Subject: force and torque sensing for our robot wrist

We build small robot arms for polishing and assembly, and our customers want the arm to feel what its tool touches. Please design a six-axis force/torque sensor that bolts between the arm's last flange and the tool. We expect to need 1,000 a year.

It must measure 200 N sideways in either direction, 400 N of push or pull along the axis and 8 N m about each axis, all at once, with the forces taken at the tool face. The usual tool weighs 3 kg, with its centre 100 mm beyond that face. Tools do hit fixtures: three times any single rating, or a head-on crash of 2,000 N along the axis, must do no damage.

The wrist is to ISO 9409-1-50-4-M6. Our tools have a 32 mm spigot, 2 mm high, six M5 screws on a 43.5 mm circle, which enter 5 mm, and two 2.5 mm pins on a 50 mm circle, at 150° and 330° from one screw. Add no more than 50 mm between wrist and tool. Stay inside a 95 mm circle, cable fitting included, and under 600 g without cable.

The controller supplies 12 to 24 V DC, allows 2 W, and wants 500 readings a second over RS-485. Our cable has four cores and a shield, and is 5.4 mm thick.

Expect dust and coolant splashes. After a cold start the wrist warms by about 1 °C a minute, which must not read as a force. Fitters mount the sensor with hand tools and must not open anything sealed. Damaged cables must be replaceable without a new calibration.

Our shop mills, turns, grinds and bends sheet. Regular suppliers cast, forge, mould plastics and rubber, print, plate, anodise, heat-treat and assemble electronics, and we buy standard hardware from stock.

# The design

**Loads at the measuring plane**

1. **Load cases.** The elastic element ends up with its centre 15.5 mm below the tool face. A side force of 200 N there adds 200 × 0.0155 = 3.1 N m, so the element must carry 11.1 N m of tilting moment as well as 400 N axially, 200 N each way sideways and 8 N m of twist. The 3 kg tool uses 29 N × 0.1 m = 2.9 N m of the 8, which leaves about 5 N m for work.

**Reaching the wrist bolts without opening the sensor**

2. **A separate base.** The wrist's four M6 screws lie on a 50 mm circle, directly under the measuring parts. Bolting a one-piece housing there would take the screws through the sealed room. So a cup-shaped base goes on the wrist first, and the shut sensor drops into it. The 11 mm counterbores span 61 mm, which leads to a 66 mm cup bore and a 74 mm outside diameter.

3. **Height.** From the wrist face up: base floor 6.7, gap 0.3, lid 2, main board and its parts 5.3, terminal board space 3.7, hub boss 4, beams 7, screw-head space 3.5, tool flange 8.5. That makes 41 mm. The 3 mm pilot sits inside the wrist.

**Separating six loads in one piece of metal**

4. **A cross with soft ends.** Six separate struts would need twelve joints, and any slip in one shows as hysteresis. A one-piece cross has none. But if its beams run straight into a rigid rim, a side force mostly stretches the two beams in line with it. Each is about 156 kN/mm in tension, against 15 kN/mm for each beam bending across the load, so the bending gauges would see under a tenth of the force. Each beam therefore ends in the middle of a thin leaf, which yields along the beam.

5. **Sizes.** Four beams, 3.2 wide, 7 high and 10.3 mm long, join a 33 mm square hub to leaves of 1.2 × 7 × 20 mm. Treat the leaf as a hinge. At 400 N each beam takes 100 N, and at the gauge grid, about 8 mm from the leaf, the stress is 100 × 8 / 26.1 = 31 MPa, or some 430 millionths of strain. The leaf's own stiffness lowers that to about 390, which is still a good signal.

6. **All ratings together.** The worst beam root sees 307 N vertically (121 MPa) and 175 N sideways (151 MPa), about 270 MPa in all. 7075-T6 yields at about 480. In steel the same shape would give about a third of the strain, and it would expand differently from the aluminium sleeve that holds it.

7. **Gauges.** Twenty-four 1,000 ohm foil gauges, six to a beam, form six full bridges. At 5 V they draw 6 × 5 = 30 mA. With 350 ohm gauges it would be 86 mA, and more heat on the beams.

**Catching a crash**

8. **Four radial pins.** They are pressed into the fixed pads, and their noses stand in bores in the hub's corners with 0.06 mm of room all round. One set of pins thus stops all six motions, both ways. All ratings together are estimated to use 0.055 mm of that room. A single axis is estimated to touch at 3.3 times its rating (axial) or more.

9. **Head-on, 2,000 N.** The beams take about 1,320 N before contact. The remaining 680 N is 170 N a pin. At the nose's far end, 5.5 mm from the pad, that bends the 3.88 mm nose to 163 MPa, which is little for hardened 420 stainless.

**The face that tools are bolted to**

10. **Stainless flange.** Tool screws go in and out for years in only 5.5 mm of thread, and coolant reaches the face. Aluminium would save about 130 g, but the mass limit allows 303 stainless. The tool holes are blind, so a screw cannot reach the fixed rim below.

11. **Flange to hub.** Six M3 × 10 screws at about 3.6 kN each hold 21.6 kN × 0.15 × 11 mm = 35.6 N m by friction, just over the 35 N m of twist at which the pins touch (4.4 × 8). That friction is assumed, so two tightly fitted dowels back them up with about 100 N m more.

**Coolant out, air through**

12. **Moving gap.** The flange floats 1 mm inside the sleeve. An open gap would let coolant onto the gauges. A thin silicone lip closes it with little force. Elsewhere nothing slides, so O-rings seal the lid and the hub joint.

13. **Trapped air.** In a sealed housing, 1 K of warming raises the pressure by 346 Pa. On a 64 mm flange that reads as 1.1 N. A membrane vent in the lid releases it, and a channel in the base leads outside below the cable gland.

**Electronics and cable**

14. **Two boards.** A terminal board under the hub closes the bridges and measures the hub's temperature. A 16-way flat cable leads to the main board, where each bridge has its own 24-bit converter. The boards draw 6 V × 0.12 A = 0.72 W after the step-down converter.

15. **Replaceable cable.** It enters through an M8 gland for 3.5 to 5.5 mm, which takes your 5.4 mm cable. Its cores end in a keyed plug and its shield on an earth tag, all reached by taking off the lid.

**Making 1,000 a year**

- Base, sleeve and lid: 6061-T6, turned, then milled and drilled, anodised black. The faces that locate and seal would need machining on castings too.
- Elastic body: 7075-T6 bar in its final temper, turned, then milled right through. This asks for 1.5 mm window corners and 2.2 mm slots that a cutter can reach. Pad and hub bores are reamed in one pass.
- Tool flange: 303 bar, turned, drilled, tapped and passivated.
- Overload pins: turned, hardened, then ground on nose and shank in one holding.
- Gap seal: compression-moulded silicone.
- Band over the base screws: PET sheet, cut and set hot.
- Boards: four-layer FR4. The film between the hub and the terminal board is cut from adhesive PET.
- Bought: gauges, coatings, dowels, screws, O-rings, vent, gland, connectors and earth tag.

**Assembly**

1. Press the pins into the elastic body. Bond gauges and terminal board, solder the leads, check the bridges and coat them. Latch in the flat cable.
2. Fit dowels, gland and earth tag to the sleeve. Lower in the elastic body and tighten its eight M4 screws.
3. Fit the gap seal and hub O-ring, then the flange. Hold the flange itself while tightening, so the torque bypasses the beams.
4. From below, draw in the supply cable, latch its cores in the plug and solder its shield to the tag. Then screw in the main board, plug in both cables, and fit the lid with its vent and O-ring.
5. Set the sensor on the base's dowel, fit six radial M3 screws, calibrate, and hook on the band.

On the robot, the fitter removes the band and six screws, bolts down the base and puts the shut sensor back. For a new cable the sensor comes off its base and the lid is opened. The elastic body and flange stay untouched.

**Check against the brief**

- Ratings, all at once: static strength met by calculation, about 270 MPa against 480. Fatigue isn't shown: 7075-T6 endures only about 160 MPa over 500 million fully reversed cycles, so the beams' life under your polishing loads must be worked out before release. Only about 0.005 mm of pin clearance is expected to remain, so free movement is to be tested.
- Three times one rating: no pin contact expected; to be tested.
- 2,000 N head-on: to be tested. In a pull each radial base screw carries 333 N.
- 3 kg tool: met, 2.9 of 8 N m.
- Wrist interface: met, four 6.6 mm holes for M6 screws and a 6 mm pin hole on 50 mm, with a 31.49 mm pilot.
- Tool interface: met, a 32 mm recess 2.5 deep for the 2 mm spigot, six M5 on 43.5 mm with 5.5 mm of thread for 5, and 2.5 mm pin holes on 50 mm at 150° and 330°.
- Height: met, 41 of 50 mm.
- 95 mm circle: met. The gland's rounded end reaches 42.6 mm from the axis, an 85.2 mm circle.
- Mass: 540 g estimated, under 600; to be weighed.
- Supply: met, about 0.9 of 2 W at 80 % conversion.
- 500 readings a second: to be tested.
- Splashes and dust: to be tested. The lip touches the moving flange, so its friction must be checked too.
- Warming: trapped air should read under 0.1 N at 1 °C a minute; total drift to be tested.
- Mounting unopened: met.
- Cable change without calibration: the measuring parts stay untouched; that the readings hold after refitting is to be tested.

The weakest point is a crash that mixes axes. The beams are then estimated to reach 470 MPa at the pins, almost their yield. A bore at the top of its H7 tolerance widens the gap to 0.066 mm, which would pass yield (470 × 0.066 / 0.06 = 517 MPa), so the gap may not exceed 0.061 mm. A gap of 0.05 mm would touch within the ratings, which need 0.055. An H7 bore alone can't keep to that window: each nose must be ground to suit its measured bore, which isn't in the model yet.

design.py (build123d, millimetres) builds the pieces and their assembly, and ends with product, the parts list, where each made piece names the folder of its shop programs. Its other words: bodies: what moves as one, the first standing still; joins: how the copies of a body hold; joints: a tree, each at 0 in the pose drawn; holds_by: the pair that keeps a setting, or hand, or load; flexible: thin and springy; cables: drawn only; order: each copy with the way it comes from, and how far; show: about six seconds of the product at work; stands: false if it is held, hung or bolted down; mounted: what a wall, door or bench holds; flexes: a piece that bends as the hinge; part_of: the larger machine; in_place: wound, tied or threaded where it sits; carries: the load of its use; yearly: how many are made in a year; spec: the ratings, loads, sizes and flows of such a product; turn: leaves its place by turning; drives: what moves each axis; tools: tool points with their payload. Part 1 of 2:

FILE: design.py
"""Six-axis wrist force/torque sensor: 200 N sideways, 400 N along the axis, 8 N m about each axis."""

import math

from build123d import *


# Outside; heights count from the robot face
HOUSING_D = 74
HEIGHT = 41
SLEEVE_TOP = 40
SLEEVE_BORE = 66
SHOULDER_Z = 7.5  # the band's lower edge
EDGE = 0.4  # chamfer of outer edges
LEAD_IN = 0.3  # chamfer of bores and spigots
BAND_W = 8.5  # its seat, between the base's shoulder and the sleeve
BAND_PLAY = 0.2  # the strip is cut this much narrower, so that it drops in
STRIP_W = BAND_W - BAND_PLAY
BAND_T = 0.5
BAND_HOOK = 2  # its ends hook into the notch for the gland
SEAM_Z = SHOULDER_Z + BAND_W  # the sleeve stands on the base's rim
BAND_SEAT_R = HOUSING_D / 2 - BAND_T

# Tool face
FLANGE_D = 64
RECESS_D = 32  # H7
RECESS_DEPTH = 2.5
RECESS_CHAMFER = 1
RECESS_CORNER = 0.4
MOUNT_PCD = 43.5
MOUNT_COUNT = 6
MOUNT_THREAD = 5
MOUNT_MOUTH = 5.5
FACE_DOWEL_PCD = 50
FACE_DOWEL_ANGLE = 150
FACE_DOWEL_D = 2.5  # H7, for ISO 8734 pins
FACE_DOWEL_MOUTH = 2.9
FACE_DOWEL_DEPTH = 5
HUB_SCREW_PCD = 22
HUB_SCREW_COUNT = 6
COUNTERBORE_D = 6.5  # DIN 974 for M3
COUNTERBORE_DEPTH = 7
HUB_DOWEL_PCD = 24
HUB_DOWEL_ANGLE = 90
KNOCK_OUT_D = 2.5  # the hub dowels close these holes from below, and are driven out through them
AXIS_MARK_DEPTH = 0.1  # 90 degree hairlines along X and Y

# Robot face, for a wrist to ISO 9409-1-50-4-M6; its pin and four DIN 7984 M6 x 10 screws are the installer's
PILOT_D = 31.49  # 31.5 h7
PILOT_H = 3
WRIST_PCD = 50
WRIST_COUNT = 4
WRIST_ANGLE = 45
WRIST_THREAD = 6
WRIST_COUNTERBORE_D = 11
WRIST_COUNTERBORE_DEPTH = 4.2
WRIST_PIN_D = 6  # H7, on +X

# Tool flange
FLANGE_T = 8.5
FLANGE_BOSS_D = 32
FLANGE_BOSS_H = 3.5
FLANGE_H = FLANGE_T + FLANGE_BOSS_H
FLANGE_THREAD_DEPTH = 5.5  # blind, so that a tool screw can't reach the rim
FLANGE_DOWEL_DEPTH = 5.5

# Threads: pitch (M8 is fine), tap drill, what is drilled beyond a blind thread, clearance hole, head of ISO 10642
PITCH = {2: 0.4, 3: 0.5, 4: 0.7, 5: 0.8, 8: 1}
TAP_DRILL = {2: 1.6, 3: 2.5, 4: 3.3, 5: 4.2, 8: 7}
TAP_ROOM = {2: 0.8, 3: 1, 4: 1.4, 5: 1.5}
CLEARANCE = {2: 2.2, 3: 3.4, 4: 4.5, 6: 6.6}
COUNTERSINK = {2: 4.48, 3: 6.72}
DRILL_ANGLE = 140
JIG_DRILL_ANGLE = 118
FLAT = 180
REAM_ROOM = 0.6  # drilled beyond a blind reamed hole
REAM_STOCK = 0.1  # on the diameter
GRIND_STOCK = 0.1  # a side

# Dowels, ISO 8734
DOWEL_D = 3
DOWEL_OVER = 0.005  # middle of m6
DOWEL_PRESS = 0.02  # the hole that holds a dowel is reamed this much under
DOWEL_SLIP = 0.03  # and one that slides on it this much over
HUB_DOWEL_L = 10
HUB_DOWEL_PROUD = 5  # a drive fit in the hub's H7 holes: no play for a twist to work in
RIM_DOWEL_D = 2.5
RIM_DOWEL_L = 8
RIM_DOWEL_PROUD = 3.5
BASE_DOWEL_L = 10
BASE_DOWEL_PROUD = 5.5

# O-rings, each in a groove that faces up while it is fitted
O_RING_CORD = 1
O_GROOVE_W = 1.3
O_GROOVE_DEPTH = 0.75  # 25 % squeeze
HUB_RING_BORE = 28.5  # round the screws and dowels, between hub and flange
HUB_GROOVE_W = 1.5
HUB_GROOVE_CORNER = 0.5  # this groove crosses the beams' roots, so its floor is rounded
LID_RING_BORE = 51

# Elastic body: a flat plate, whose beams and leaves are as high as it is thick
BODY_D = 65
BODY_T = 7
HUB_W = 33  # square
HUB_BOSS_D = 30  # under the hub, for the depth of its threads
HUB_BOSS_H = 4
HUB_BOSS_ROOT = 1.5  # radius; it runs out where the beams begin
HUB_CORNER = 19  # axis to the hub's cut corners
HUB_THREAD = 3
HUB_RELIEF = 2  # the threads begin this far down, so that 4.5 mm of each screw stretch
HUB_THREAD_DEPTH = 8.3  # blind, so that no water passes
HUB_SCREW_L = 10
HUB_DOWEL_DEPTH = 5.5
PAD_FACE = 22  # axis to the pads' inner faces
PAD_ANGLE = 45
BEAM_L = 10.3
BEAM_W = 3.2
LEAF_T = 1.2
LEAF_L = 20
LEAF_SLOT = 2.2
WINDOW_R = 1.5
BEAM_Z = BODY_T / 2
LEAF_X = HUB_W / 2 + BEAM_L
RIM_PCD = 56
RIM_THREAD = 4
RIM_SCREW_L = 14
RIM_SPREAD = 15.5  # degrees to each side of a pad's middle
RIM_SCREW_ANGLES = [PAD_ANGLE + 90 * k + side * RIM_SPREAD for k in range(4) for side in (-1, 1)]
RIM_DOWEL_R = 30.3
RIM_DOWEL_SKEW = 8  # degrees from a pad's middle: clear of its pin, and the body fits one way only
RIM_DOWEL_ANGLES = [PAD_ANGLE + 90 + RIM_DOWEL_SKEW, PAD_ANGLE + 270 - RIM_DOWEL_SKEW]

# Overload pins
STOP_BORE = 4  # H7, through pad and hub in one pass of the reamer
STOP_BORE_END = 15.5  # radius at which the bore ends in the hub
STOP_GRIP = 0.018  # interference in the pad
STOP_GAP = 0.06  # room round the nose in the hub; all six rated loads together use 0.055 of it
STOP_TIP = 16.5  # radius of the nose's end
STOP_TAIL = BODY_D / 2  # pressed flush
STOP_L = STOP_TAIL - STOP_TIP
STOP_NOSE_L = PAD_FACE - STOP_TIP
TILT_STOP = round(math.degrees(STOP_GAP / HUB_CORNER / math.cos(math.radians(PAD_ANGLE))), 2)
TWIST_STOP = round(math.degrees(STOP_GAP / HUB_CORNER), 2)

# Base: a cup that is bolted to the wrist first, and then takes the shut sensor
FLOOR_Z = 6.7
CUP_BORE = 66
CUP_LEAD_IN = 0.5
NOTCH_W = 15  # for the gland
NOTCH_EDGE = 0.5
AIR_WAY_W = 8  # from under the breather out below the gland; it drains the cup too
AIR_WAY_DEPTH = 1.5
BASE_DOWEL_R = 29.5
BASE_DOWEL_ANGLE = 165
BASE_DOWEL_DEPTH = 4.7
SLEEVE_THREAD = 3
SLEEVE_SCREW_L = 8
SLEEVE_SCREW_COUNT = 6
SLEEVE_SCREW_Z = SHOULDER_Z + BAND_W / 2
SLEEVE_SCREW_R = 36.3  # the heads lie under the band
SLEEVE_SCREW_DRAW = 0.05  # the countersinks lie lower than the threads, and draw the sleeve down on the rim

# Sleeve: it carries the elastic body on a ledge and the main board under three lugs
FOOT_Z = 9
FOOT_D = CUP_BORE - 0.08
LEDGE_Z = 22
ROOM_D = 49
LUG_Z = 14.3
LUG_TOP = 19.5
LUG_BORE = 39
LUG_MARGIN = 22.5  # degrees from a lug to the centre of a pocket's end
RELIEF_W = 10  # arc pockets leave the lugs standing, and free the beams and leaves from the ledge
RELIEF_R = (ROOM_D - RELIEF_W) / 2
LEAF_RELIEF_R = 27.5
LEAF_RELIEF_ARC = 26
LEAF_RELIEF_DEPTH = 1.5
RIM_THREAD_DEPTH = 8.1
RIM_DOWEL_DEPTH = 5
SLEEVE_THREAD_DEPTH = 5.5
FOOT_DOWEL_DEPTH = 4
SMALL_THREAD = 2
SMALL_SCREW_L = 6
EARTH_TAG_T = 0.3
EARTH_TAG_EYE = 7.9  # screw to wire eye
EARTH_TAG_TURN = 105  # degrees from outward, toward the gland

# Lid under the electronics, and its breather
LID_D = 64
LID_T = 2
LID_PILOT_D = ROOM_D - 0.15
LID_PILOT_BORE = 46
LID_PILOT_H = 1
LID_PCD = 58
LID_SCREW_COUNT = 4
LID_THREAD_DEPTH = 4.7
BREATHER_HOLE = 3
BREATHER_D = 8  # passes 100 ml a minute at 70 mbar: the air inside settles in 2 s, and warming by 1 K a minute reads under 0.1 N
BREATHER_T = 0.3

CABLE_D = 5.4
CABLE_REST = CABLE_D / 2 - PILOT_H
CABLE_RUN = [((43, 39.5, 7), (10, 4, -12)), ((60, 44, CABLE_REST), (10, 1, 0)), ((88, 52, CABLE_REST), (10, 4, 0))]

# Cable entry
CABLE_ANGLE = 45
CABLE_Z = 14.5
GLAND_THREAD = 8  # M8 x 1
GLAND_THREAD_L = 5.5
GLAND_AF = 11
GLAND_L = 10
GLAND_WASHER_T = 0.5  # as squeezed
GLAND_SEAT_R = 32.4
GLAND_SEAT_D = 13
SPANNER_D = 17  # room in the wall for a socket on the gland's body
SPANNER_R = 34
GLAND_TAP_DEPTH = 7
GLAND_DRILL_DEPTH = 10
SLEEVE_SCREW_ANGLE = CABLE_ANGLE + 180 / SLEEVE_SCREW_COUNT

# Gap seal
SEAL_Z = 34
SEAL_GROOVE_D = 69
SEAL_GROOVE_W = 2.5
SEAL_H = 2.3
SEAL_FOOT = 1.4
SEAL_LIP_ROOT = 0.8
SEAL_LIP_TIP = 0.5
SEAL_PRESS = 0.25  # drawn into the flange and into the groove's floor: 17 % of its width in all

# Boards. Both hang with their parts downward and their X along the sensor's Y; the angles here are the boards' own
BOARD_TURN = 90
BOARD_D = 48.5
BOARD_T = 1.2
BOARD_PCD = 43
BOARD_SCREW_COUNT = 3
BOARD_SCREW_ANGLE = 90
ENTRY_ANGLE = BOARD_TURN - CABLE_ANGLE
EARTH_ANGLE = ENTRY_ANGLE / 2
BOARD_NOTCH_R = 19  # axis to the floor of the notch that lays open the flat cable, the earth screw and the cores
BOARD_NOTCH_SPARE = 3  # degrees that it runs on beyond the flat cable and the gland
TERMINAL_W = 28
TERMINAL_CORNER = 16  # axis to its cut corners
TERMINAL_T = 0.8
FILM_T = 0.1
TERMINAL_PAD_R = 12.3  # axis to the rows of lead pads
TERMINAL_PITCH = 1.3
POTTING_BORE = 21  # square
POTTING_T = 0.5
RIBBON_WAYS = 16
RIBBON_PITCH = 0.5
RIBBON_T = 0.3
RIBBON_SOCKET_X = -3  # on both boards, mouth toward +X
RIBBON_MOUTH = 4.4  # from the socket's origin
RIBBON_SLOT_Z = 0.8
RIBBON_SAG = (0.7, 1.2)  # under the slots, before and after the fold
RIBBON_FOLD_X = 19.3
SOCKET_R = 15.5  # cable socket: along the gland's axis, with its mouth toward the middle
SOCKET_ASIDE = 8.5  # and beside that axis, by the width of the cores' loop
SOCKET_MOUTH = 2.6
PLUG_L = 5
PLUG_PROUD = 2
PLUG_Z = 1.5
CORE_D = 0.8
CORE_PITCH = 1
CORE_COUNT = 4
CORE_LOOP_X = 8  # where the loop turns
CORE_LOOP_Z = 2.4  # over the board's parts
DRAIN_D = 0.5
JACKET_END = 25  # radius at which the jacket is stripped

# Strain gauges
GAUGE_L = 4
GAUGE_W = 1.4
GAUGE_T = 0.1  # with its adhesive
GAUGE_X = HUB_W / 2 + WINDOW_R + GAUGE_L / 2  # axis to the middle of the backing; the grid lies at the end toward the hub
GAUGE_PAIR = 0.8  # two on one face lie this far to each side
COAT_LAP = (1, 2)  # beyond the backing, toward the hub and past the tabs
COAT_T = 0.8
LEAD_D = 0.12
LEAD_PITCH = 0.6
LEAD_BEND = 0.4
LEAD_LANE = 0.2  # pitch of the leads that run back along a beam's flank, in the coating
# Round each beam: face (degrees from the top, about the outward direction), offset on it, what it measures
X_BEAM_GAUGES = [(0, 0, "MY"), (90, -GAUGE_PAIR, "FY"), (90, GAUGE_PAIR, "MZ"), (180, 0, "MY"), (270, -GAUGE_PAIR, "MZ"), (270, GAUGE_PAIR, "FY")]
Y_BEAM_GAUGES = [(0, GAUGE_PAIR, "MX"), (90, 0, "FX"), (180, -GAUGE_PAIR, "MX"), (180, GAUGE_PAIR, "FZ"), (270, 0, "FX"), (0, -GAUGE_PAIR, "FZ")]
GAUGES = [(90 * k, slot, *gauge) for k in range(4) for slot, gauge in enumerate(Y_BEAM_GAUGES if k % 2 else X_BEAM_GAUGES)]

# Ratings, which hold on all six axes at once. At its rated load an axis strains its gauges by 350 (Fx, Fy), 390 (Fz) or 570 (moments) millionths.
# Alone, it meets the pins at 6 (Fx, Fy), 3.3 (Fz), 4.7 (Mx, My) or 4.4 (Mz) times its rating; the beams then bear 420 MPa, in the worst mix 470, and yield at 480.
RATED_SIDE = 200
RATED_AXIAL = 400
RATED_MOMENT = 8

# Heights in the assembly
FLANGE_Z = HEIGHT - FLANGE_H
HUB_SCREW_Z = HEIGHT - RECESS_DEPTH - COUNTERBORE_DEPTH
LID_Z = FOOT_Z - LID_T
BOARD_FACE = LUG_Z - BOARD_T
HUB_UNDERSIDE = LEDGE_Z - HUB_BOSS_H
TERMINAL_FACE = HUB_UNDERSIDE - FILM_T - TERMINAL_T
ORIGIN_Z = LEDGE_Z + BEAM_Z
ROBOT_FACE = Pos(0, 0, PILOT_H)

UP = (Align.CENTER, Align.CENTER, Align.MIN)
DOWN = (Align.CENTER, Align.CENTER, Align.MAX)


def polar(radius, angle, z=0):
    return (radius * math.cos(math.radians(angle)), radius * math.sin(math.radians(angle)), z)


def radial(radius, angle, z):
    """A place on a cylinder, with its z pointing outward and its y up."""
    return Plane(polar(radius, angle, z), x_dir=polar(1, angle + 90), z_dir=polar(1, angle)).location


def drill_point(d, angle=DRILL_ANGLE):
    return round(d / 2 / math.tan(math.radians(angle / 2)), 3)


def bore_shape(steps, mouth, point=DRILL_ANGLE):
    """A hole down from z = 0 in steps of (diameter, depth), with a 90 degree mouth and the drill's point."""
    first, (last, deepest) = steps[0][0], steps[-1]
    outline, z = [(0, 0), (mouth / 2, 0)], (first - mouth) / 2
    for d, depth in steps:
        outline += [(d / 2, z), (d / 2, -depth)]
        z = -depth
    outline.append((0, -deepest - drill_point(last, point)))
    with BuildPart(mode=Mode.PRIVATE) as hole:
        with BuildSketch(Plane.XZ) as section:
            Polygon(*dict.fromkeys(outline), align=None)
        revolve(section.sketch, axis=Axis.Z)
    return hole.part


def tapped_hole(d, depth, mouth=None):
    return bore_shape([(d, depth), (TAP_DRILL[d], depth + TAP_ROOM[d])], mouth or d + LEAD_IN)


def reamed_hole(d, depth, mouth):
    return bore_shape([(d, depth), (round(d, 1) - REAM_STOCK, depth + REAM_ROOM)], mouth)


def through_hole(d, depth, lead=LEAD_IN):
    return bore_shape([(d, depth)], d + 2 * lead, point=FLAT)


def countersunk_hole(d, depth, sunk=0):
    return bore_shape([(CLEARANCE[d], depth)], COUNTERSINK[d] + 2 * sunk, point=FLAT)


def ring_groove(bore, width=O_GROOVE_W, corner=0):
    with BuildPart(mode=Mode.PRIVATE) as groove:
        Cylinder(bore / 2 + width, O_GROOVE_DEPTH, align=DOWN)
        Hole(bore / 2)
        if corner:
            fillet(groove.edges().group_by(Axis.Z)[0], corner)
    return groove.part


def arc_slot(radius, first, last, width):
    with BuildSketch(mode=Mode.PRIVATE) as slot:
        with BuildLine(mode=Mode.PRIVATE):
            arc = CenterArc((0, 0), radius, first, last - first)
        SlotArc(arc, width)
    return slot.sketch


def make_tool_flange():
    r, boss, floor = FLANGE_D / 2, FLANGE_BOSS_D / 2, FLANGE_H - RECESS_DEPTH
    mount, dowel = tapped_hole(MOUNT_THREAD, FLANGE_THREAD_DEPTH, MOUNT_MOUTH), reamed_hole(FACE_DOWEL_D, FACE_DOWEL_DEPTH, FACE_DOWEL_MOUTH)
    counterbore = bore_shape([(COUNTERBORE_D, COUNTERBORE_DEPTH), (CLEARANCE[HUB_THREAD], floor)], COUNTERBORE_D + 2 * LEAD_IN, point=FLAT)
    knock_out, hub_dowel = through_hole(KNOCK_OUT_D, floor), reamed_hole(DOWEL_D - DOWEL_PRESS, FLANGE_DOWEL_DEPTH, DOWEL_D + 2 * LEAD_IN)
    with BuildPart() as flange:
        with BuildSketch(Plane.XZ) as section:
            Polygon((0, 0), (boss - LEAD_IN, 0), (boss, LEAD_IN), (boss, FLANGE_BOSS_H), (r - EDGE, FLANGE_BOSS_H), (r, FLANGE_BOSS_H + EDGE),
                    (r, FLANGE_H - EDGE), (r - EDGE, FLANGE_H), (RECESS_D / 2 + RECESS_CHAMFER, FLANGE_H), (RECESS_D / 2, FLANGE_H - RECESS_CHAMFER),
                    (RECESS_D / 2, floor), (0, floor), align=None)
            fillet([section.vertices().sort_by_distance(corner)[0] for corner in ((RECESS_D / 2, floor), (boss, FLANGE_BOSS_H))], RECESS_CORNER)
        revolve(axis=Axis.Z)
        with Locations((0, 0, FLANGE_H)):
            with PolarLocations(MOUNT_PCD / 2, MOUNT_COUNT):
                add(mount, mode=Mode.SUBTRACT)
            with PolarLocations(FACE_DOWEL_PCD / 2, 2, FACE_DOWEL_ANGLE):
                add(dowel, mode=Mode.SUBTRACT)
        with Locations((0, 0, floor)):
            with PolarLocations(HUB_SCREW_PCD / 2, HUB_SCREW_COUNT):
                add(counterbore, mode=Mode.SUBTRACT)
            with PolarLocations(HUB_DOWEL_PCD / 2, 2, HUB_DOWEL_ANGLE):
                add(knock_out, mode=Mode.SUBTRACT)
        with PolarLocations(HUB_DOWEL_PCD / 2, 2, HUB_DOWEL_ANGLE):
            add(hub_dowel, rotation=(180, 0, 0), mode=Mode.SUBTRACT)
        for plane in (Plane.XZ, Plane.YZ):  # axis marks
            with BuildSketch(plane):
                Polygon((0, FLANGE_H - AXIS_MARK_DEPTH), (AXIS_MARK_DEPTH, FLANGE_H), (-AXIS_MARK_DEPTH, FLANGE_H), align=None)
            extrude(amount=r, both=True, mode=Mode.SUBTRACT)
    return flange.part


def window_corners():
    """One of the four windows between hub, beams, leaves and pad."""
    hub, beam, leaf = HUB_W / 2, BEAM_W / 2, LEAF_L / 2
    half = [(hub, HUB_CORNER * math.sqrt(2) - hub), (hub, beam), (LEAF_X, beam), (LEAF_X, leaf), (PAD_FACE * math.sqrt(2) - leaf, leaf)]
    return half + [(y, x) for x, y in reversed(half)]


def make_elastic_body():
    r, boss = BODY_D / 2, HUB_BOSS_D / 2
    thread = bore_shape([(CLEARANCE[HUB_THREAD], HUB_RELIEF), (HUB_THREAD, HUB_THREAD_DEPTH), (TAP_DRILL[HUB_THREAD], HUB_THREAD_DEPTH + TAP_ROOM[HUB_THREAD])],
                        CLEARANCE[HUB_THREAD] + LEAD_IN)
    hub_dowel, groove = reamed_hole(DOWEL_D, HUB_DOWEL_DEPTH, DOWEL_D + 2 * LEAD_IN), ring_groove(HUB_RING_BORE, HUB_GROOVE_W, HUB_GROOVE_CORNER)
    rim_hole, rim_dowel = through_hole(CLEARANCE[RIM_THREAD], BODY_T), through_hole(RIM_DOWEL_D + DOWEL_SLIP, BODY_T)
    stop_bore = bore_shape([(STOP_BORE, r - STOP_BORE_END)], STOP_BORE + 2 * LEAD_IN, JIG_DRILL_ANGLE)
    with BuildSketch() as window:
        Polygon(*window_corners(), align=None)
        fillet(window.vertices(), WINDOW_R)
    with BuildPart() as body:
        with BuildSketch(Plane.XZ) as section:
            Polygon((0, -HUB_BOSS_H), (boss - LEAD_IN, -HUB_BOSS_H), (boss, LEAD_IN - HUB_BOSS_H), (boss, 0), (r - LEAD_IN, 0), (r, LEAD_IN), (r, BODY_T - LEAD_IN),
                    (r - LEAD_IN, BODY_T), (0, BODY_T), align=None)
            fillet(section.vertices().sort_by_distance((boss, 0))[0], HUB_BOSS_ROOT)
        revolve(axis=Axis.Z)
        with BuildSketch():  # windows, and the slots that free the leaves
            with PolarLocations(0, 4):
                add(window.sketch)
            with PolarLocations(LEAF_X + LEAF_T + LEAF_SLOT / 2, 4):
                SlotOverall(LEAF_L, LEAF_SLOT, rotation=90)
        extrude(amount=BODY_T, mode=Mode.SUBTRACT)
        with Locations((0, 0, BODY_T)):
            add(groove, mode=Mode.SUBTRACT)
            with PolarLocations(HUB_SCREW_PCD / 2, HUB_SCREW_COUNT):
                add(thread, mode=Mode.SUBTRACT)
            with PolarLocations(HUB_DOWEL_PCD / 2, 2, HUB_DOWEL_ANGLE):
                add(hub_dowel, mode=Mode.SUBTRACT)
        with Locations(*[polar(RIM_PCD / 2, angle, BODY_T) for angle in RIM_SCREW_ANGLES]):
            add(rim_hole, mode=Mode.SUBTRACT)
        with Locations(*[polar(RIM_DOWEL_R, angle) for angle in RIM_DOWEL_ANGLES]):
            add(rim_dowel, rotation=(180, 0, 0), mode=Mode.SUBTRACT)
        with Locations(*[radial(r, PAD_ANGLE + 90 * k, BEAM_Z) for k in range(4)]):
            add(stop_bore, mode=Mode.SUBTRACT)
    return body.part


def make_overload_pin():
    nose, shank = STOP_BORE / 2 - STOP_GAP, (STOP_BORE + STOP_GRIP) / 2
    with BuildPart() as pin:
        with BuildSketch(Plane.XZ):
            Polygon((0, 0), (nose - LEAD_IN, 0), (nose, LEAD_IN), (nose, STOP_NOSE_L), (shank, STOP_NOSE_L + LEAD_IN), (shank, STOP_L), (0, STOP_L), align=None)
        revolve(axis=Axis.Z)
    return pin.part


def lug_angles():
    """The lugs for the board's screws and the earth screw, as they lie in the sleeve."""
    on_board = [EARTH_ANGLE, *(BOARD_SCREW_ANGLE + k * 360 / BOARD_SCREW_COUNT for k in range(BOARD_SCREW_COUNT))]
    return sorted((BOARD_TURN - angle) % 360 for angle in on_board)


def relief_arcs():
    """First and last angle of each pocket between the lugs."""
    lugs = lug_angles()
    return [(first + LUG_MARGIN, last - LUG_MARGIN) for first, last in zip(lugs, [*lugs[1:], lugs[0] + 360])]


def sleeve_screw_angles():
    return [SLEEVE_SCREW_ANGLE + k * 360 / SLEEVE_SCREW_COUNT for k in range(SLEEVE_SCREW_COUNT)]


def notched_seat(cover=0):
    """The band's seat on the base, with the notch along +X; or the outside of what covers it."""
    with BuildSketch(mode=Mode.PRIVATE) as seat:
        Circle(BAND_SEAT_R + cover)
        Rectangle(HOUSING_D, NOTCH_W - 2 * cover, align=(Align.MIN, Align.CENTER), mode=Mode.SUBTRACT)
        fillet(seat.vertices().group_by(Axis.X)[-1], NOTCH_EDGE + cover)
    return seat.sketch


def make_base():
    r, pilot, bore = HOUSING_D / 2, PILOT_D / 2, CUP_BORE / 2
    wrist_hole = bore_shape([(WRIST_COUNTERBORE_D, WRIST_COUNTERBORE_DEPTH), (CLEARANCE[WRIST_THREAD], FLOOR_Z)], WRIST_COUNTERBORE_D + 2 * LEAD_IN, point=FLAT)
    wrist_pin, dowel = through_hole(WRIST_PIN_D, FLOOR_Z), reamed_hole(DOWEL_D - DOWEL_PRESS, BASE_DOWEL_DEPTH, DOWEL_D + 2 * LEAD_IN)
    countersink, seat = countersunk_hole(SLEEVE_THREAD, r - bore, BAND_SEAT_R - SLEEVE_SCREW_R), notched_seat()
    with BuildPart() as base:
        with BuildSketch(Plane.XZ) as section:
            Polygon((0, -PILOT_H), (pilot - CUP_LEAD_IN, -PILOT_H), (pilot, CUP_LEAD_IN - PILOT_H), (pilot, 0), (r - EDGE, 0), (r, EDGE), (r, SEAM_Z),
                    (bore + CUP_LEAD_IN, SEAM_Z), (bore, SEAM_Z - CUP_LEAD_IN), (bore, FLOOR_Z), (0, FLOOR_Z), align=None)
            fillet(section.vertices().sort_by_distance((bore, FLOOR_Z))[0], RECESS_CORNER)
        revolve(axis=Axis.Z)
        with BuildSketch(Plane.XY.offset(SHOULDER_Z)):  # the band's seat, and the notch for the gland
            Circle(HOUSING_D)
            add(seat, rotation=CABLE_ANGLE, mode=Mode.SUBTRACT)
        extrude(amount=BAND_W, mode=Mode.SUBTRACT)
        with BuildSketch(Plane.XY.offset(FLOOR_Z - AIR_WAY_DEPTH)), PolarLocations(r / 2, 1, CABLE_ANGLE):
            SlotCenterToCenter(r, AIR_WAY_W)
        extrude(amount=SHOULDER_Z, mode=Mode.SUBTRACT)
        with Locations((0, 0, FLOOR_Z)), PolarLocations(WRIST_PCD / 2, WRIST_COUNT, WRIST_ANGLE):
            add(wrist_hole, mode=Mode.SUBTRACT)
        with Locations((WRIST_PCD / 2, 0, 0)):
            add(wrist_pin, rotation=(180, 0, 0), mode=Mode.SUBTRACT)
        with Locations(polar(BASE_DOWEL_R, BASE_DOWEL_ANGLE, FLOOR_Z)):
            add(dowel, mode=Mode.SUBTRACT)
        with Locations(*[radial(BAND_SEAT_R, angle, SLEEVE_SCREW_Z - SLEEVE_SCREW_DRAW) for angle in sleeve_screw_angles()]):
            add(countersink, mode=Mode.SUBTRACT)
    return base.part


def make_sleeve():
    r, bore, foot, room, lug, groove = HOUSING_D / 2, SLEEVE_BORE / 2, FOOT_D / 2, ROOM_D / 2, LUG_BORE / 2, SEAL_GROOVE_D / 2
    rim_thread, rim_dowel = tapped_hole(RIM_THREAD, RIM_THREAD_DEPTH), reamed_hole(RIM_DOWEL_D - DOWEL_PRESS, RIM_DOWEL_DEPTH, RIM_DOWEL_D + 2 * LEAD_IN)
    lug_thread, lid_thread = through_hole(SMALL_THREAD, LUG_TOP - LUG_Z, LEAD_IN / 2), tapped_hole(SMALL_THREAD, LID_THREAD_DEPTH)
    sleeve_thread, foot_dowel = tapped_hole(SLEEVE_THREAD, SLEEVE_THREAD_DEPTH), reamed_hole(DOWEL_D + DOWEL_SLIP, FOOT_DOWEL_DEPTH, DOWEL_D + 2 * LEAD_IN)
    gland_thread = bore_shape([(GLAND_THREAD, GLAND_TAP_DEPTH), (TAP_DRILL[GLAND_THREAD], GLAND_DRILL_DEPTH)], GLAND_THREAD + LEAD_IN)
    lug_pockets, lid_groove = [arc_slot(RELIEF_R, *arc, RELIEF_W) for arc in relief_arcs()], ring_groove(LID_RING_BORE)
    leaf_relief = arc_slot(LEAF_RELIEF_R, -LEAF_RELIEF_ARC / 2, LEAF_RELIEF_ARC / 2, RELIEF_W)
    with BuildPart() as sleeve:
        with BuildSketch(Plane.XZ) as section:
            Polygon((room + LEAD_IN, FOOT_Z), (foot - EDGE, FOOT_Z), (foot, FOOT_Z + EDGE), (foot, SEAM_Z), (r, SEAM_Z), (r, SLEEVE_TOP - EDGE), (r - EDGE, SLEEVE_TOP),
                    (bore + LEAD_IN / 2, SLEEVE_TOP), (bore, SLEEVE_TOP - LEAD_IN / 2), (bore, SEAL_Z + SEAL_GROOVE_W), (groove, SEAL_Z + SEAL_GROOVE_W), (groove, SEAL_Z),
                    (bore, SEAL_Z), (bore, LEDGE_Z), (room + LEAD_IN, LEDGE_Z), (room, LEDGE_Z - LEAD_IN), (room, LUG_TOP), (lug, LUG_TOP), (lug, LUG_Z), (room, LUG_Z),
                    (room, FOOT_Z + LEAD_IN), align=None)
            fillet([section.vertices().sort_by_distance(corner)[0] for corner in ((foot, SEAM_Z), (bore, LEDGE_Z))], RECESS_CORNER)
        revolve(axis=Axis.Z)
        with BuildSketch(Plane.XY.offset(LUG_Z)):
            add(lug_pockets)
        extrude(amount=LUG_TOP - LUG_Z, mode=Mode.SUBTRACT)
        with BuildSketch(Plane.XY.offset(LEDGE_Z)), PolarLocations(0, 4):
            add(leaf_relief)
        extrude(amount=-LEAF_RELIEF_DEPTH, mode=Mode.SUBTRACT)
        with Locations(*[polar(RIM_PCD / 2, angle, LEDGE_Z) for angle in RIM_SCREW_ANGLES]):
            add(rim_thread, mode=Mode.SUBTRACT)
        with Locations(*[polar(RIM_DOWEL_R, angle, LEDGE_Z) for angle in RIM_DOWEL_ANGLES]):
            add(rim_dowel, mode=Mode.SUBTRACT)
        with Locations(*[polar(BOARD_PCD / 2, angle, LUG_Z) for angle in lug_angles()]):
            add(lug_thread, rotation=(180, 0, 0), mode=Mode.SUBTRACT)
        with Locations((0, 0, FOOT_Z)):
            add(lid_groove, rotation=(180, 0, 0), mode=Mode.SUBTRACT)
            with PolarLocations(LID_PCD / 2, LID_SCREW_COUNT):
                add(lid_thread, rotation=(180, 0, 0), mode=Mode.SUBTRACT)
            with PolarLocations(BASE_DOWEL_R, 1, BASE_DOWEL_ANGLE):
                add(foot_dowel, rotation=(180, 0, 0), mode=Mode.SUBTRACT)
        with Locations(*[radial(foot, angle, SLEEVE_SCREW_Z) for angle in sleeve_screw_angles()]):
            add(sleeve_thread, mode=Mode.SUBTRACT)
        with Locations(radial(GLAND_SEAT_R, CABLE_ANGLE, CABLE_Z)):
            Cylinder(GLAND_SEAT_D / 2, r, align=UP, mode=Mode.SUBTRACT)
            add(gland_thread, mode=Mode.SUBTRACT)
        with Locations(radial(SPANNER_R, CABLE_ANGLE, CABLE_Z)):
            Cylinder(SPANNER_D / 2, r, align=UP, mode=Mode.SUBTRACT)
    return sleeve.part


def make_lid():
    r, pilot, top = LID_D / 2, LID_PILOT_D / 2, LID_T + LID_PILOT_H
    countersink = countersunk_hole(SMALL_THREAD, LID_T)
    with BuildPart() as lid:
        with BuildSketch(Plane.XZ) as section:
            Polygon((0, 0), (r - LEAD_IN, 0), (r, LEAD_IN), (r, LID_T), (pilot, LID_T), (pilot, top - LEAD_IN), (pilot - LEAD_IN, top), (LID_PILOT_BORE / 2, top),
                    (LID_PILOT_BORE / 2, LID_T), (0, LID_T), align=None)
            fillet(section.vertices().sort_by_distance((LID_PILOT_BORE / 2, LID_T))[0], RECESS_CORNER)
        revolve(axis=Axis.Z)
        Hole(BREATHER_HOLE / 2)
        with Locations(polar(BASE_DOWEL_R, BASE_DOWEL_ANGLE)):
            Hole(CLEARANCE[DOWEL_D] / 2)
        with PolarLocations(LID_PCD / 2, LID_SCREW_COUNT):
            add(countersink, rotation=(180, 0, 0), mode=Mode.SUBTRACT)
    return lid.part


def hook_centre():
    """Centre of the notch's rounded edge, on the +Y side."""
    y = NOTCH_W / 2 + NOTCH_EDGE
    return Vector(math.sqrt((BAND_SEAT_R - NOTCH_EDGE) ** 2 - y ** 2), y)


def make_band():
    """A springy strip that covers the sleeve's screws, set tighter than it sits. It is unhooked by hand, to mount the sensor or to take it off the robot."""
    outside, inside = notched_seat(BAND_T), notched_seat()
    with BuildPart() as band:
        with BuildSketch():
            add(outside)
            add(inside, mode=Mode.SUBTRACT)
            Rectangle(hook_centre().X - BAND_HOOK, NOTCH_W + BAND_T, align=(Align.MIN, Align.CENTER), mode=Mode.SUBTRACT)
        extrude(amount=STRIP_W)
    return band.part


def make_gap_seal():
    outer, tip = SEAL_GROOVE_D / 2 + SEAL_PRESS, FLANGE_D / 2 - SEAL_PRESS
    with BuildPart() as seal:
        with BuildSketch(Plane.XZ):
            Polygon((outer - SEAL_FOOT, 0), (outer, 0), (outer, SEAL_H), (tip, SEAL_H), (tip, SEAL_H - SEAL_LIP_TIP), (outer - SEAL_FOOT, SEAL_H - SEAL_LIP_ROOT), align=None)
        revolve(axis=Axis.Z)
    return seal.part


def make_main_board():
    notch = arc_slot(BOARD_D / 2, -BOARD_NOTCH_SPARE, ENTRY_ANGLE + BOARD_NOTCH_SPARE, BOARD_D - 2 * BOARD_NOTCH_R)
    with BuildPart() as board:
        with BuildSketch():
            Circle(BOARD_D / 2)
            add(notch, mode=Mode.SUBTRACT)
            with PolarLocations(BOARD_PCD / 2, BOARD_SCREW_COUNT, BOARD_SCREW_ANGLE):
                Circle(CLEARANCE[SMALL_THREAD] / 2, mode=Mode.SUBTRACT)
        extrude(amount=BOARD_T)
    return board.part


def terminal_outline():
    with BuildSketch(mode=Mode.PRIVATE) as outline:
        Rectangle(TERMINAL_W, TERMINAL_W)
        Rectangle(2 * TERMINAL_CORNER, 2 * TERMINAL_CORNER, rotation=PAD_ANGLE, mode=Mode.INTERSECT)
    return outline.sketch


def make_terminal_board():
    with BuildPart() as board:
        extrude(terminal_outline(), amount=TERMINAL_T)
    return board.part


def make_board_film():
    """Adhesive on both faces: it holds the terminal board, and keeps its tracks and vias off the hub."""
    with BuildPart() as film:
        extrude(terminal_outline(), amount=FILM_T)
    return film.part


# Bought parts


def make_strain_gauge():
    with BuildPart() as gauge:
        Box(GAUGE_L, GAUGE_W, GAUGE_T, align=UP)
    return gauge.part


def on_beam(face, offset):
    """A gauge's place on a beam that lies along X, from the middle of the gauged length."""
    return Rot(face, 0, 0) * Pos(0, -offset, (BEAM_W if face % 180 else BODY_T) / 2)


def make_gauge_coating(gauges):
    """It laps onto the beam's rounded roots and past the tabs, and beds the leads as far as the hub."""
    with BuildPart() as coating:
        with BuildSketch(Plane.YZ.offset(-GAUGE_L / 2 - COAT_LAP[0])):
            RectangleRounded(BEAM_W + 2 * COAT_T, BODY_T + 2 * COAT_T, COAT_T)
        extrude(amount=GAUGE_L + sum(COAT_LAP))
        with BuildSketch(), Locations((HUB_W / 2 + BEAM_L / 2 - GAUGE_X, 0)):  # the beam between its two windows
            Rectangle(BEAM_L, BEAM_W + 2 * WINDOW_R)
            with GridLocations(0, BEAM_W + BEAM_L, 1, 2):
                RectangleRounded(BEAM_L, BEAM_L, WINDOW_R, mode=Mode.SUBTRACT)
        extrude(amount=BODY_T / 2, both=True, mode=Mode.SUBTRACT)
        with Locations(*[on_beam(face, offset) for face, offset, _ in gauges]):
            Box(GAUGE_L, GAUGE_W, GAUGE_T, align=UP, mode=Mode.SUBTRACT)
    return coating.part


def make_terminal_coating():
    """Over the four rows of lead pads, and the leads as far as the board's edge."""
    outline = terminal_outline()
    with BuildPart() as coating:
        with BuildSketch():
            add(outline)
            RectangleRounded(POTTING_BORE, POTTING_BORE, 2 * WINDOW_R, mode=Mode.SUBTRACT)
        extrude(amount=POTTING_T)
    return coating.part


def make_breather():
    with BuildPart() as patch:
        Cylinder(BREATHER_D / 2, BREATHER_T, align=UP)
    return patch.part


def make_hub_screw(head_d=5.5, key=2.5):
    """ISO 4762."""
    d = HUB_THREAD
    with BuildPart() as screw:
        Cylinder(head_d / 2, d, align=UP)
        Cylinder(d / 2, HUB_SCREW_L, align=DOWN)
        ends = screw.edges().filter_by(GeomType.CIRCLE).sort_by(Axis.Z)
        chamfer([ends[0], ends[-1]], d / 10)
        with BuildSketch(Plane.XY.offset(d)):
            RegularPolygon(key / 2, 6, major_radius=False)
        extrude(amount=-0.55 * d, mode=Mode.SUBTRACT)
    return screw.part


def make_rim_screw(head_d=7.6, head_h=2.2, key=2.5):
    """ISO 7380."""
    r = RIM_THREAD / 2
    with BuildPart() as screw:
        with BuildSketch(Plane.XZ):
            with BuildLine():
                Polyline((0.8 * r, head_h), (0, head_h), (0, -RIM_SCREW_L), (0.8 * r, -RIM_SCREW_L), (r, 0.2 * r - RIM_SCREW_L), (r, 0), (head_d / 2, 0), (head_d / 2, 0.3))
                RadiusArc((0.8 * r, head_h), (head_d / 2, 0.3), 0.6 * head_d)
            make_face()
        revolve(axis=Axis.Z)
        with BuildSketch(Plane.XY.offset(head_h)):
            RegularPolygon(key / 2, 6, major_radius=False)
        extrude(amount=-0.6 * head_h, mode=Mode.SUBTRACT)
    return screw.part


def countersunk_screw(d, length, key):
    """ISO 10642."""
    r, head = d / 2, COUNTERSINK[d] / 2
    with BuildPart() as screw:
        with BuildSketch(Plane.XZ):
            Polygon((0, 0), (0, -length), (0.8 * r, -length), (r, 0.2 * r - length), (r, r - head), (head, 0), align=None)
        revolve(axis=Axis.Z)
        with BuildSketch():
            RegularPolygon(key / 2, 6, major_radius=False)
        extrude(amount=-0.44 * d, mode=Mode.SUBTRACT)
    return screw.part


def make_sleeve_screw():
    return countersunk_screw(SLEEVE_THREAD, SLEEVE_SCREW_L, key=2)


def make_lid_screw():
    return countersunk_screw(SMALL_THREAD, SMALL_SCREW_L, key=1.3)


def make_small_screw(head_d=4, head_h=1.6):
    """ISO 7045."""
    with BuildPart() as screw:
        Cylinder(head_d / 2, head_h, align=UP)
        fillet(screw.edges().sort_by(Axis.Z)[-1], head_h / 2)
        Cylinder(SMALL_THREAD / 2, SMALL_SCREW_L, align=DOWN)
        with Locations((0, 0, head_h)), PolarLocations(0, 2, angular_range=180):
            Box(head_d / 2, 0.5, 1, align=DOWN, mode=Mode.SUBTRACT)
    return screw.part


def make_dowel(d, length):
    with BuildPart() as dowel:
        Cylinder((d + DOWEL_OVER) / 2, length, align=UP)
        chamfer(dowel.edges().filter_by(GeomType.CIRCLE), d / 10)
    return dowel.part


def make_o_ring(bore):
    with BuildPart() as ring:
        Torus((bore + O_RING_CORD) / 2, O_RING_CORD / 2)
    return ring.part


def make_earth_tag(ring=4.2, tail=2.2, eye=1):
    with BuildPart() as tag:
        with BuildSketch():
            Circle(ring / 2)
            with Locations((EARTH_TAG_EYE / 2, 0)):
                SlotCenterToCenter(EARTH_TAG_EYE, tail)
            Circle(CLEARANCE[SMALL_THREAD] / 2, mode=Mode.SUBTRACT)
            with Locations((EARTH_TAG_EYE, 0)):
                Circle(eye / 2, mode=Mode.SUBTRACT)
        extrude(amount=EARTH_TAG_T)
    return tag.part


def make_cable_gland(hexagon=3, nut=(3.6, 7.8), bore=5.8):
    """Body and cap nut, tightened; z = 0 is the seat in the sleeve."""
    with BuildPart() as gland:
        Cylinder(GLAND_THREAD / 2, GLAND_THREAD_L, align=DOWN)
        Cylinder(GLAND_THREAD / 2, nut[0], align=UP)
        for low, high in ((GLAND_WASHER_T, hexagon), nut):
            with BuildSketch(Plane.XY.offset(low)):
                RegularPolygon(GLAND_AF / 2, 6, major_radius=False, rotation=30)
                Circle(0.56 * GLAND_AF, mode=Mode.INTERSECT)
            extrude(amount=high - low)
        with Locations((0, 0, nut[1])):
            Cylinder(0.48 * GLAND_AF, GLAND_L - nut[1], align=UP)
        fillet(gland.edges().sort_by(Axis.Z)[-1], 1.4)
        Hole(bore / 2)
        with Locations((0, 0, nut[0])):  # room of the insert
            Cylinder(GLAND_THREAD / 2 - 0.3, GLAND_L - nut[0] - 1.5, align=UP, mode=Mode.SUBTRACT)
    return gland.part


def make_gland_insert(low=3.6):
    with BuildPart() as insert:
        with Locations((0, 0, low)):
            Cylinder(GLAND_THREAD / 2 - 0.3, GLAND_L - low - 1.5, align=UP)
        Hole(CABLE_D / 2)
    return insert.part


def make_gland_washer():
    with BuildPart() as washer:
        Cylinder(GLAND_AF / 2, GLAND_WASHER_T, align=UP)
        Hole(GLAND_THREAD / 2)
    return washer.part


def make_ribbon_socket(length=5.6, width=11.1, height=2, depth=3.4):
    """Hirose FH12, with its latch shut; the mouth faces +X."""
    with BuildPart() as socket:
        with Locations((RIBBON_MOUTH - length / 2, 0, 0)):
            Box(length, width, height, align=UP)
        with Locations((RIBBON_MOUTH - depth / 2, 0, RIBBON_SLOT_Z)):
            Box(depth, (RIBBON_WAYS + 1) * RIBBON_PITCH, RIBBON_T + 0.1, mode=Mode.SUBTRACT)
    return socket.part


def plug_section(play):
    """JST SH, four ways: a rib at each side keys it."""
    with BuildSketch(mode=Mode.PRIVATE) as section:
        with Locations((0, PLUG_Z)):
            Rectangle(4.4 + play, 1.9 + play)
        with Locations((0, PLUG_Z - 0.4)):
            Rectangle(5.2 + play, 0.6 + play)
    return section.sketch


def make_cable_socket(length=4.25, width=6, height=2.95):
    mouth = Plane.YZ.offset(SOCKET_MOUTH) * plug_section(-0.03)
    with BuildPart() as socket:
        with Locations((SOCKET_MOUTH - length / 2, 0, 0)):
            Box(length, width, height, align=UP)
        extrude(mouth, amount=PLUG_L - PLUG_PROUD, dir=(-1, 0, 0), mode=Mode.SUBTRACT)
    return socket.part


def make_cable_plug(grip=(0.8, 7, 2.4)):
    rear = Plane.YZ.offset(SOCKET_MOUTH + PLUG_PROUD) * plug_section(0)
    with BuildPart() as plug:
        extrude(rear, amount=PLUG_L, dir=(-1, 0, 0))
        with Locations((SOCKET_MOUTH + PLUG_PROUD - grip[0] / 2, 0, PLUG_Z)):
            Box(*grip)
    return plug.part


def turned(angle, x=0, z=0):
    return ROBOT_FACE * Rot(0, 0, angle) * Pos(x, 0, z)


def hanging(z):
    """The place of a board that lies face down."""
    return turned(BOARD_TURN, z=z) * Rot(180, 0, 0)


def socket_place():
    """On the main board."""
    return Rot(0, 0, ENTRY_ANGLE) * Pos(SOCKET_R, SOCKET_ASIDE) * Rot(0, 0, 180)


def tag_place():
    return hanging(LUG_Z) * Rot(0, 0, EARTH_ANGLE) * Pos(BOARD_PCD / 2, 0) * Rot(0, 0, EARTH_TAG_TURN)


def gauge_place(beam, face, offset):
    return turned(beam, GAUGE_X, ORIGIN_Z) * on_beam(face, offset)


def lead_pad(slot, side):
    """How far a lead's pad lies to the side of its beam."""
    return (2 * slot - (len(X_BEAM_GAUGES) - 1) + side / 2) * TERMINAL_PITCH

if __name__ == "__main__":
    gauge, pin, ribbon_socket = make_strain_gauge(), make_overload_pin(), make_ribbon_socket()
    hub_dowel, rim_dowel = make_dowel(DOWEL_D, HUB_DOWEL_L), make_dowel(RIM_DOWEL_D, RIM_DOWEL_L)
    x_coating, y_coating = make_gauge_coating(X_BEAM_GAUGES), make_gauge_coating(Y_BEAM_GAUGES)
    hub_screw, rim_screw, sleeve_screw, lid_screw, small_screw = make_hub_screw(), make_rim_screw(), make_sleeve_screw(), make_lid_screw(), make_small_screw()
    gland_seat = ROBOT_FACE * radial(GLAND_SEAT_R, CABLE_ANGLE, CABLE_Z)
    assembly = Compound(children=[
        ROBOT_FACE * make_base(),  # Base-1
        ROBOT_FACE * make_sleeve(),  # Sleeve-1
        turned(CABLE_ANGLE, z=SHOULDER_Z + BAND_PLAY / 2) * make_band(),  # Band-1
        turned(0, z=LEDGE_Z) * make_elastic_body(),  # Elastic body-1
        turned(0, z=FLANGE_Z) * make_tool_flange(),  # Tool flange-1
        turned(0, z=SEAL_Z) * make_gap_seal(),  # Gap seal-1
        turned(0, z=LID_Z) * make_lid(),  # Lid-1
        turned(0, z=FOOT_Z) * make_breather(),  # Breather-1
        turned(0, z=FOOT_Z + O_GROOVE_DEPTH / 2) * make_o_ring(LID_RING_BORE),  # Lid O-ring-1
        turned(0, z=FLANGE_Z - O_GROOVE_DEPTH / 2) * make_o_ring(HUB_RING_BORE),  # Hub O-ring-1
        *[ROBOT_FACE * radial(STOP_TIP, PAD_ANGLE + 90 * k, ORIGIN_Z) * pin for k in range(4)],  # Overload pin
        *[turned(HUB_DOWEL_ANGLE + 180 * k, HUB_DOWEL_PCD / 2, FLANGE_Z - HUB_DOWEL_PROUD) * hub_dowel for k in range(2)],  # Hub dowel
        *[turned(angle, RIM_DOWEL_R, LEDGE_Z + RIM_DOWEL_PROUD - RIM_DOWEL_L) * rim_dowel for angle in RIM_DOWEL_ANGLES],  # Rim dowel
        turned(BASE_DOWEL_ANGLE, BASE_DOWEL_R, FLOOR_Z + BASE_DOWEL_PROUD - BASE_DOWEL_L) * make_dowel(DOWEL_D, BASE_DOWEL_L),  # Base dowel-1
        *[turned(360 / HUB_SCREW_COUNT * k, HUB_SCREW_PCD / 2, HUB_SCREW_Z) * hub_screw for k in range(HUB_SCREW_COUNT)],  # Hub screw
        *[turned(angle, RIM_PCD / 2, LEDGE_Z + BODY_T) * rim_screw for angle in RIM_SCREW_ANGLES],  # Rim screw
        *[ROBOT_FACE * radial(SLEEVE_SCREW_R, angle, SLEEVE_SCREW_Z) * sleeve_screw for angle in sleeve_screw_angles()],  # Sleeve screw
        *[turned(360 / LID_SCREW_COUNT * k, LID_PCD / 2, LID_Z) * Rot(180, 0, 0) * lid_screw for k in range(LID_SCREW_COUNT)],  # Lid screw
        *[gauge_place(beam, face, offset) * gauge for beam, _, face, offset, _ in GAUGES],  # Strain gauge
        *[turned(beam, GAUGE_X, ORIGIN_Z) * x_coating for beam in (0, 180)],  # X beam coating
        *[turned(beam, GAUGE_X, ORIGIN_Z) * y_coating for beam in (90, 270)],  # Y beam coating
        hanging(HUB_UNDERSIDE) * make_board_film(),  # Board film-1
        hanging(HUB_UNDERSIDE - FILM_T) * make_terminal_board(),  # Terminal board-1
        hanging(TERMINAL_FACE) * make_terminal_coating(),  # Terminal coating-1
        hanging(LUG_Z) * make_main_board(),  # Main board-1
        *[hanging(face) * Pos(RIBBON_SOCKET_X, 0) * ribbon_socket for face in (BOARD_FACE, TERMINAL_FACE)],  # Ribbon socket
        hanging(BOARD_FACE) * socket_place() * make_cable_socket(),  # Cable socket-1
        hanging(BOARD_FACE) * socket_place() * make_cable_plug(),  # Cable plug-1
        *[hanging(BOARD_FACE) * Pos(polar(BOARD_PCD / 2, BOARD_SCREW_ANGLE + 360 / BOARD_SCREW_COUNT * k)) * small_screw for k in range(BOARD_SCREW_COUNT)],  # Board screw
        tag_place() * make_earth_tag(),  # Earth tag-1
        tag_place() * Pos(0, 0, EARTH_TAG_T) * small_screw,  # Earth screw-1
        gland_seat * make_cable_gland(),  # Cable gland-1
        gland_seat * make_gland_insert(),  # Gland insert-1
        gland_seat * make_gland_washer(),  # Gland washer-1
    ])


def copies(name, count):
    return [f"{name}-{k + 1}" for k in range(count)]


def way(body, place, *points):
    """Points and directions of a cable, given at a place."""
    return [[body, tuple((place * Pos(point)).position), tuple((Rot(place.orientation) * Pos(heading)).position.normalized())] for point, heading in points]


def gauge_lead(beam, slot, face, offset, side):
    """From a gauge's tab back along the beam's flank, bedded in the coating; then in a short slack span down to the coating on the terminal board."""
    across, flank, edge, rest = lead_pad(slot, side), BEAM_W / 2 + LEAD_BEND, BODY_T / 2, TERMINAL_FACE - ORIGIN_Z - LEAD_D / 2
    tab = (Pos(GAUGE_X, 0, 0) * on_beam(face, offset) * Pos(GAUGE_L / 2 - LEAD_PITCH / 2, side * LEAD_PITCH / 2, GAUGE_T + LEAD_D / 2)).position
    out, up, rank = math.copysign(1, across), math.copysign(1, tab.Z), abs(across) // TERMINAL_PITCH
    turn, lane, drop = tab.X + LEAD_PITCH + rank * LEAD_LANE / 2, LEAD_BEND - edge + rank * LEAD_LANE, HUB_W / 2 + LEAD_PITCH
    corner = [] if face % 180 else [((turn, out * BEAM_W / 2, up * (edge + LEAD_BEND)), (0, out, 0)), ((turn, out * flank, up * edge), (0, 0, -up))]
    down = [] if face == 180 else [((turn, out * flank, lane + LEAD_PITCH), (0, 0, -1))]
    return way("tool", turned(beam, z=ORIGIN_Z), (tab, (1, 0, 0)), *corner, *down, ((turn - LEAD_PITCH, out * flank, lane), (-1, 0, 0)),
               ((drop + 2 * LEAD_PITCH, out * flank, lane), (-1, 0, 0)), ((drop + LEAD_PITCH, out * flank, lane - LEAD_PITCH), (0, 0, -1)),
               ((drop, across, rest + 1), (0, 0, -1)), ((drop - 1, across, rest), (-1, 0, 0)), ((TERMINAL_PAD_R, across, rest), (-1, 0, 0)))


def ribbon_core(k):
    """One conductor of the flat cable: out from under the hub, down through the main board's notch, and back along its open face."""
    place, mouth = turned(BOARD_TURN) * Pos(0, (k - (RIBBON_WAYS - 1) / 2) * RIBBON_PITCH), RIBBON_SOCKET_X + RIBBON_MOUTH
    slots = [face - RIBBON_SLOT_Z for face in (TERMINAL_FACE, BOARD_FACE)]
    high, low = (slot - sag for slot, sag in zip(slots, RIBBON_SAG))
    return (way("tool", place, ((mouth - 3, 0, slots[0]), (1, 0, 0)), ((mouth, 0, slots[0]), (1, 0, 0)))
            + way("base", place, ((mouth + 6, 0, high), (1, 0, 0)), ((RIBBON_FOLD_X, 0, high), (1, 0, 0)), ((RIBBON_FOLD_X + (high - low) / 2, 0, (high + low) / 2), (0, 0, -1)),
                  ((RIBBON_FOLD_X, 0, low), (-1, 0, 0)), ((mouth + 4, 0, low), (-1, 0, 0)), ((mouth, 0, slots[1]), (-1, 0, 0)), ((mouth - 3, 0, slots[1]), (-1, 0, 0))))


def cable_core(k):
    """From the end of the jacket through the board's notch, and in a service loop over the board's open face into the plug."""
    y, entry = (k - (CORE_COUNT - 1) / 2) * CORE_PITCH, BOARD_FACE - CABLE_Z
    return way("base", hanging(BOARD_FACE) * Rot(0, 0, ENTRY_ANGLE), ((JACKET_END, y, entry), (-1, 0, 0)), ((BOARD_NOTCH_R - 2, y, CORE_LOOP_Z), (-1, 0, 0)),
               ((CORE_LOOP_X, y, CORE_LOOP_Z), (-1, 0, 0)), ((CORE_LOOP_X - SOCKET_ASIDE / 2 + y, SOCKET_ASIDE / 2, CORE_LOOP_Z), (0, 1, 0)),
               ((CORE_LOOP_X, SOCKET_ASIDE - y, PLUG_Z), (1, 0, 0)), ((SOCKET_R - SOCKET_MOUTH - PLUG_PROUD, SOCKET_ASIDE - y, PLUG_Z), (1, 0, 0)))


def dowel_pin(d, length):
    return {"bought": f"hardened dowel pin {d} m6 x {length}, steel, ISO 8734", "material": "hardened steel, 60 HRC", "finish": "ground steel",
            "grams": round(7.85e-3 * math.pi * d * d / 4 * length, 2)}


GLAND = "miniature brass cable gland M8 x 1, cable 3.5 to 5.5 mm, IP68"
COATING = {"bought": "silicone gauge coating, cured in place", "material": "silicone", "finish": "clear", "grams": 0.14}
COATINGS = copies("X beam coating", 2) + copies("Y beam coating", 2)
TOOL_POINT = [0, 0, PILOT_H + HEIGHT]
ABOVE, BELOW = [0, 0, 1], [0, 0, -1]
product = {
    "name": "Six-axis force/torque sensor",
    "yearly": 1000,
    "part_of": "robot arm",
    "pieces": {
        "Base": {"folder": "base", "material": "aluminium 6061-T6", "finish": "#2c2c30 anodised"},
        "Sleeve": {"folder": "sleeve", "material": "aluminium 6061-T6", "finish": "#2c2c30 anodised"},
        "Lid": {"folder": "lid", "material": "aluminium 6061-T6", "finish": "#2c2c30 anodised"},
        "Band": {"folder": "band", "material": "PET", "finish": "#0a55c8 plastic", "flexible": True},
        "Elastic body": {"folder": "elastic_body", "material": "aluminium 7075-T6", "finish": "#c9ccd1 anodised"},  # cut from bar as it is sold; it expands as the sleeve does
        "Tool flange": {"folder": "tool_flange", "material": "stainless steel 303", "finish": "stainless steel"},
        "Overload pin": {"folder": "overload_pin", "material": "stainless steel 420", "finish": "stainless steel"},
        "Gap seal": {"folder": "gap_seal", "material": "silicone", "finish": "black rubber"},
        "Main board": {"folder": "main_board", "material": "FR4", "finish": "green plastic"},
        "Terminal board": {"folder": "terminal_board", "material": "FR4", "finish": "green plastic"},
        "Board film": {"folder": "board_film", "material": "PET", "finish": "clear", "flexible": True},
        "Breather": {"bought": f"pressure-equalising vent, {BREATHER_D} mm, IP67: microporous membrane on a self-adhesive polyester ring", "material": "PET",
                     "finish": "white plastic", "grams": 0.01},
        "Lid O-ring": {"bought": f"ORING {LID_RING_BORE}x{O_RING_CORD}", "material": "rubber NBR"},
        "Hub O-ring": {"bought": f"ORING {HUB_RING_BORE}x{O_RING_CORD}", "material": "rubber NBR"},
        "Hub dowel": dowel_pin(DOWEL_D, HUB_DOWEL_L),
        "Rim dowel": dowel_pin(RIM_DOWEL_D, RIM_DOWEL_L),
        "Base dowel": dowel_pin(DOWEL_D, BASE_DOWEL_L),
        "Hub screw": {"bought": f"ISO4762 M{HUB_THREAD}x{HUB_SCREW_L}", "finish": "zinc steel"},  # class 12.9, zinc flake
        "Rim screw": {"bought": f"ISO7380 M{RIM_THREAD}x{RIM_SCREW_L}"},
        "Sleeve screw": {"bought": f"ISO10642 M{SLEEVE_THREAD}x{SLEEVE_SCREW_L}", "finish": "stainless steel"},
        "Lid screw": {"bought": f"ISO10642 M{SMALL_THREAD}x{SMALL_SCREW_L}", "finish": "stainless steel"},
        "Board screw": {"bought": f"ISO7045 M{SMALL_THREAD}x{SMALL_SCREW_L}"},
        "Earth screw": {"bought": f"ISO7045 M{SMALL_THREAD}x{SMALL_SCREW_L}"},
        "Strain gauge": {"bought": "foil strain gauge, 1000 ohm, 1 mm grid, backing 4 x 1.4", "material": "polyimide", "finish": "#c88a1e plastic", "grams": 0.002},
        "X beam coating": COATING,
        "Y beam coating": COATING,
        "Terminal coating": COATING,
        "Ribbon socket": {"bought": "FFC socket Hirose FH12-16S-0.5SH, 16 ways, 0.5 A", "material": "LCP", "finish": "#e6dcc3 plastic", "grams": 0.2},
        "Cable socket": {"bought": "board socket JST SM04B-SRSS-TB, 4 ways, 1 A 50 V", "material": "PA6", "finish": "#e6dcc3 plastic", "grams": 0.1},
        "Cable plug": {"bought": "keyed crimp plug JST SHR-04V-S-B, 4 ways, 1 A 50 V", "material": "PA6", "finish": "white plastic", "grams": 0.06},
        "Earth tag": {"bought": "solder tag M2, straight", "material": "brass, tinned", "finish": "tinned", "grams": 0.06},
        "Cable gland": {"bought": GLAND, "material": "brass", "finish": "nickel-plated", "grams": 5,
                        "threads": [{"male": True, "d": GLAND_THREAD, "pitch": PITCH[GLAND_THREAD], "from": [0, 0, 0], "to": [0, 0, -GLAND_THREAD_L]}]},
        "Gland insert": {"bought": GLAND, "material": "rubber", "finish": "black rubber", "grams": 0.2},
        "Gland washer": {"bought": GLAND, "material": "rubber", "finish": "black rubber", "grams": 0.02},
    },
    # The elastic body is one piece and is listed with its hub; its rim, about 20 g, stands still with the sleeve
    "bodies": {"base": ["Base-1"],
               "tool": ["Tool flange-1", "Elastic body-1", "Hub O-ring-1", "Board film-1", "Terminal board-1", "Terminal coating-1", "Ribbon socket-2",
                        *copies("Hub screw", HUB_SCREW_COUNT), *copies("Hub dowel", 2), *copies("Strain gauge", len(GAUGES)), *COATINGS]},
    # Nothing is driven: the load bends the beams, until the hub meets the overload pins. Tilt, lean and turn are Mx, My and Mz.
    # Under Fx, Fy and Fz the same beams let the hub shift by 0.06 to 0.085 mm to the same pins; these have no slides of their own
    "joints": [{"name": "flexure", "type": "ball", "on": "base", "moves": "tool", "at": [0, 0, PILOT_H + ORIGIN_Z], "axis": [0, 0, 1], "flexes": "Elastic body-1", "holds_by": "load",
                "range": {"tilt": [-TILT_STOP, TILT_STOP], "lean": [-TILT_STOP, TILT_STOP], "turn": [-TWIST_STOP, TWIST_STOP]}}],
    "drives": [],
    "show": [{"move": {f"flexure.{axis}": sign * stop}, "seconds": seconds}
             for axis, stop in (("tilt", TILT_STOP), ("lean", TILT_STOP), ("turn", TWIST_STOP)) for sign, seconds in ((1, 0.5), (-1, 1), (0, 0.5))],
    "joins": [
        *[[pin, "Elastic body-1", "press"] for pin in copies("Overload pin", 4)],
        *[[pin, "Tool flange-1", "press"] for pin in copies("Hub dowel", 2)],
        *[[pin, "Sleeve-1", "press"] for pin in copies("Rim dowel", 2)],
        *[[bonded, "Elastic body-1", "glue"] for bonded in copies("Strain gauge", len(GAUGES)) + COATINGS + ["Board film-1"]],
        ["Terminal board-1", "Board film-1", "glue"], ["Terminal coating-1", "Terminal board-1", "glue"], ["Breather-1", "Lid-1", "glue"],
        ["Ribbon socket-1", "Main board-1", "solder"], ["Ribbon socket-2", "Terminal board-1", "solder"], ["Cable socket-1", "Main board-1", "solder"],
        ["Cable plug-1", "Cable socket-1", "press"], ["Base dowel-1", "Base-1", "press"],
    ],
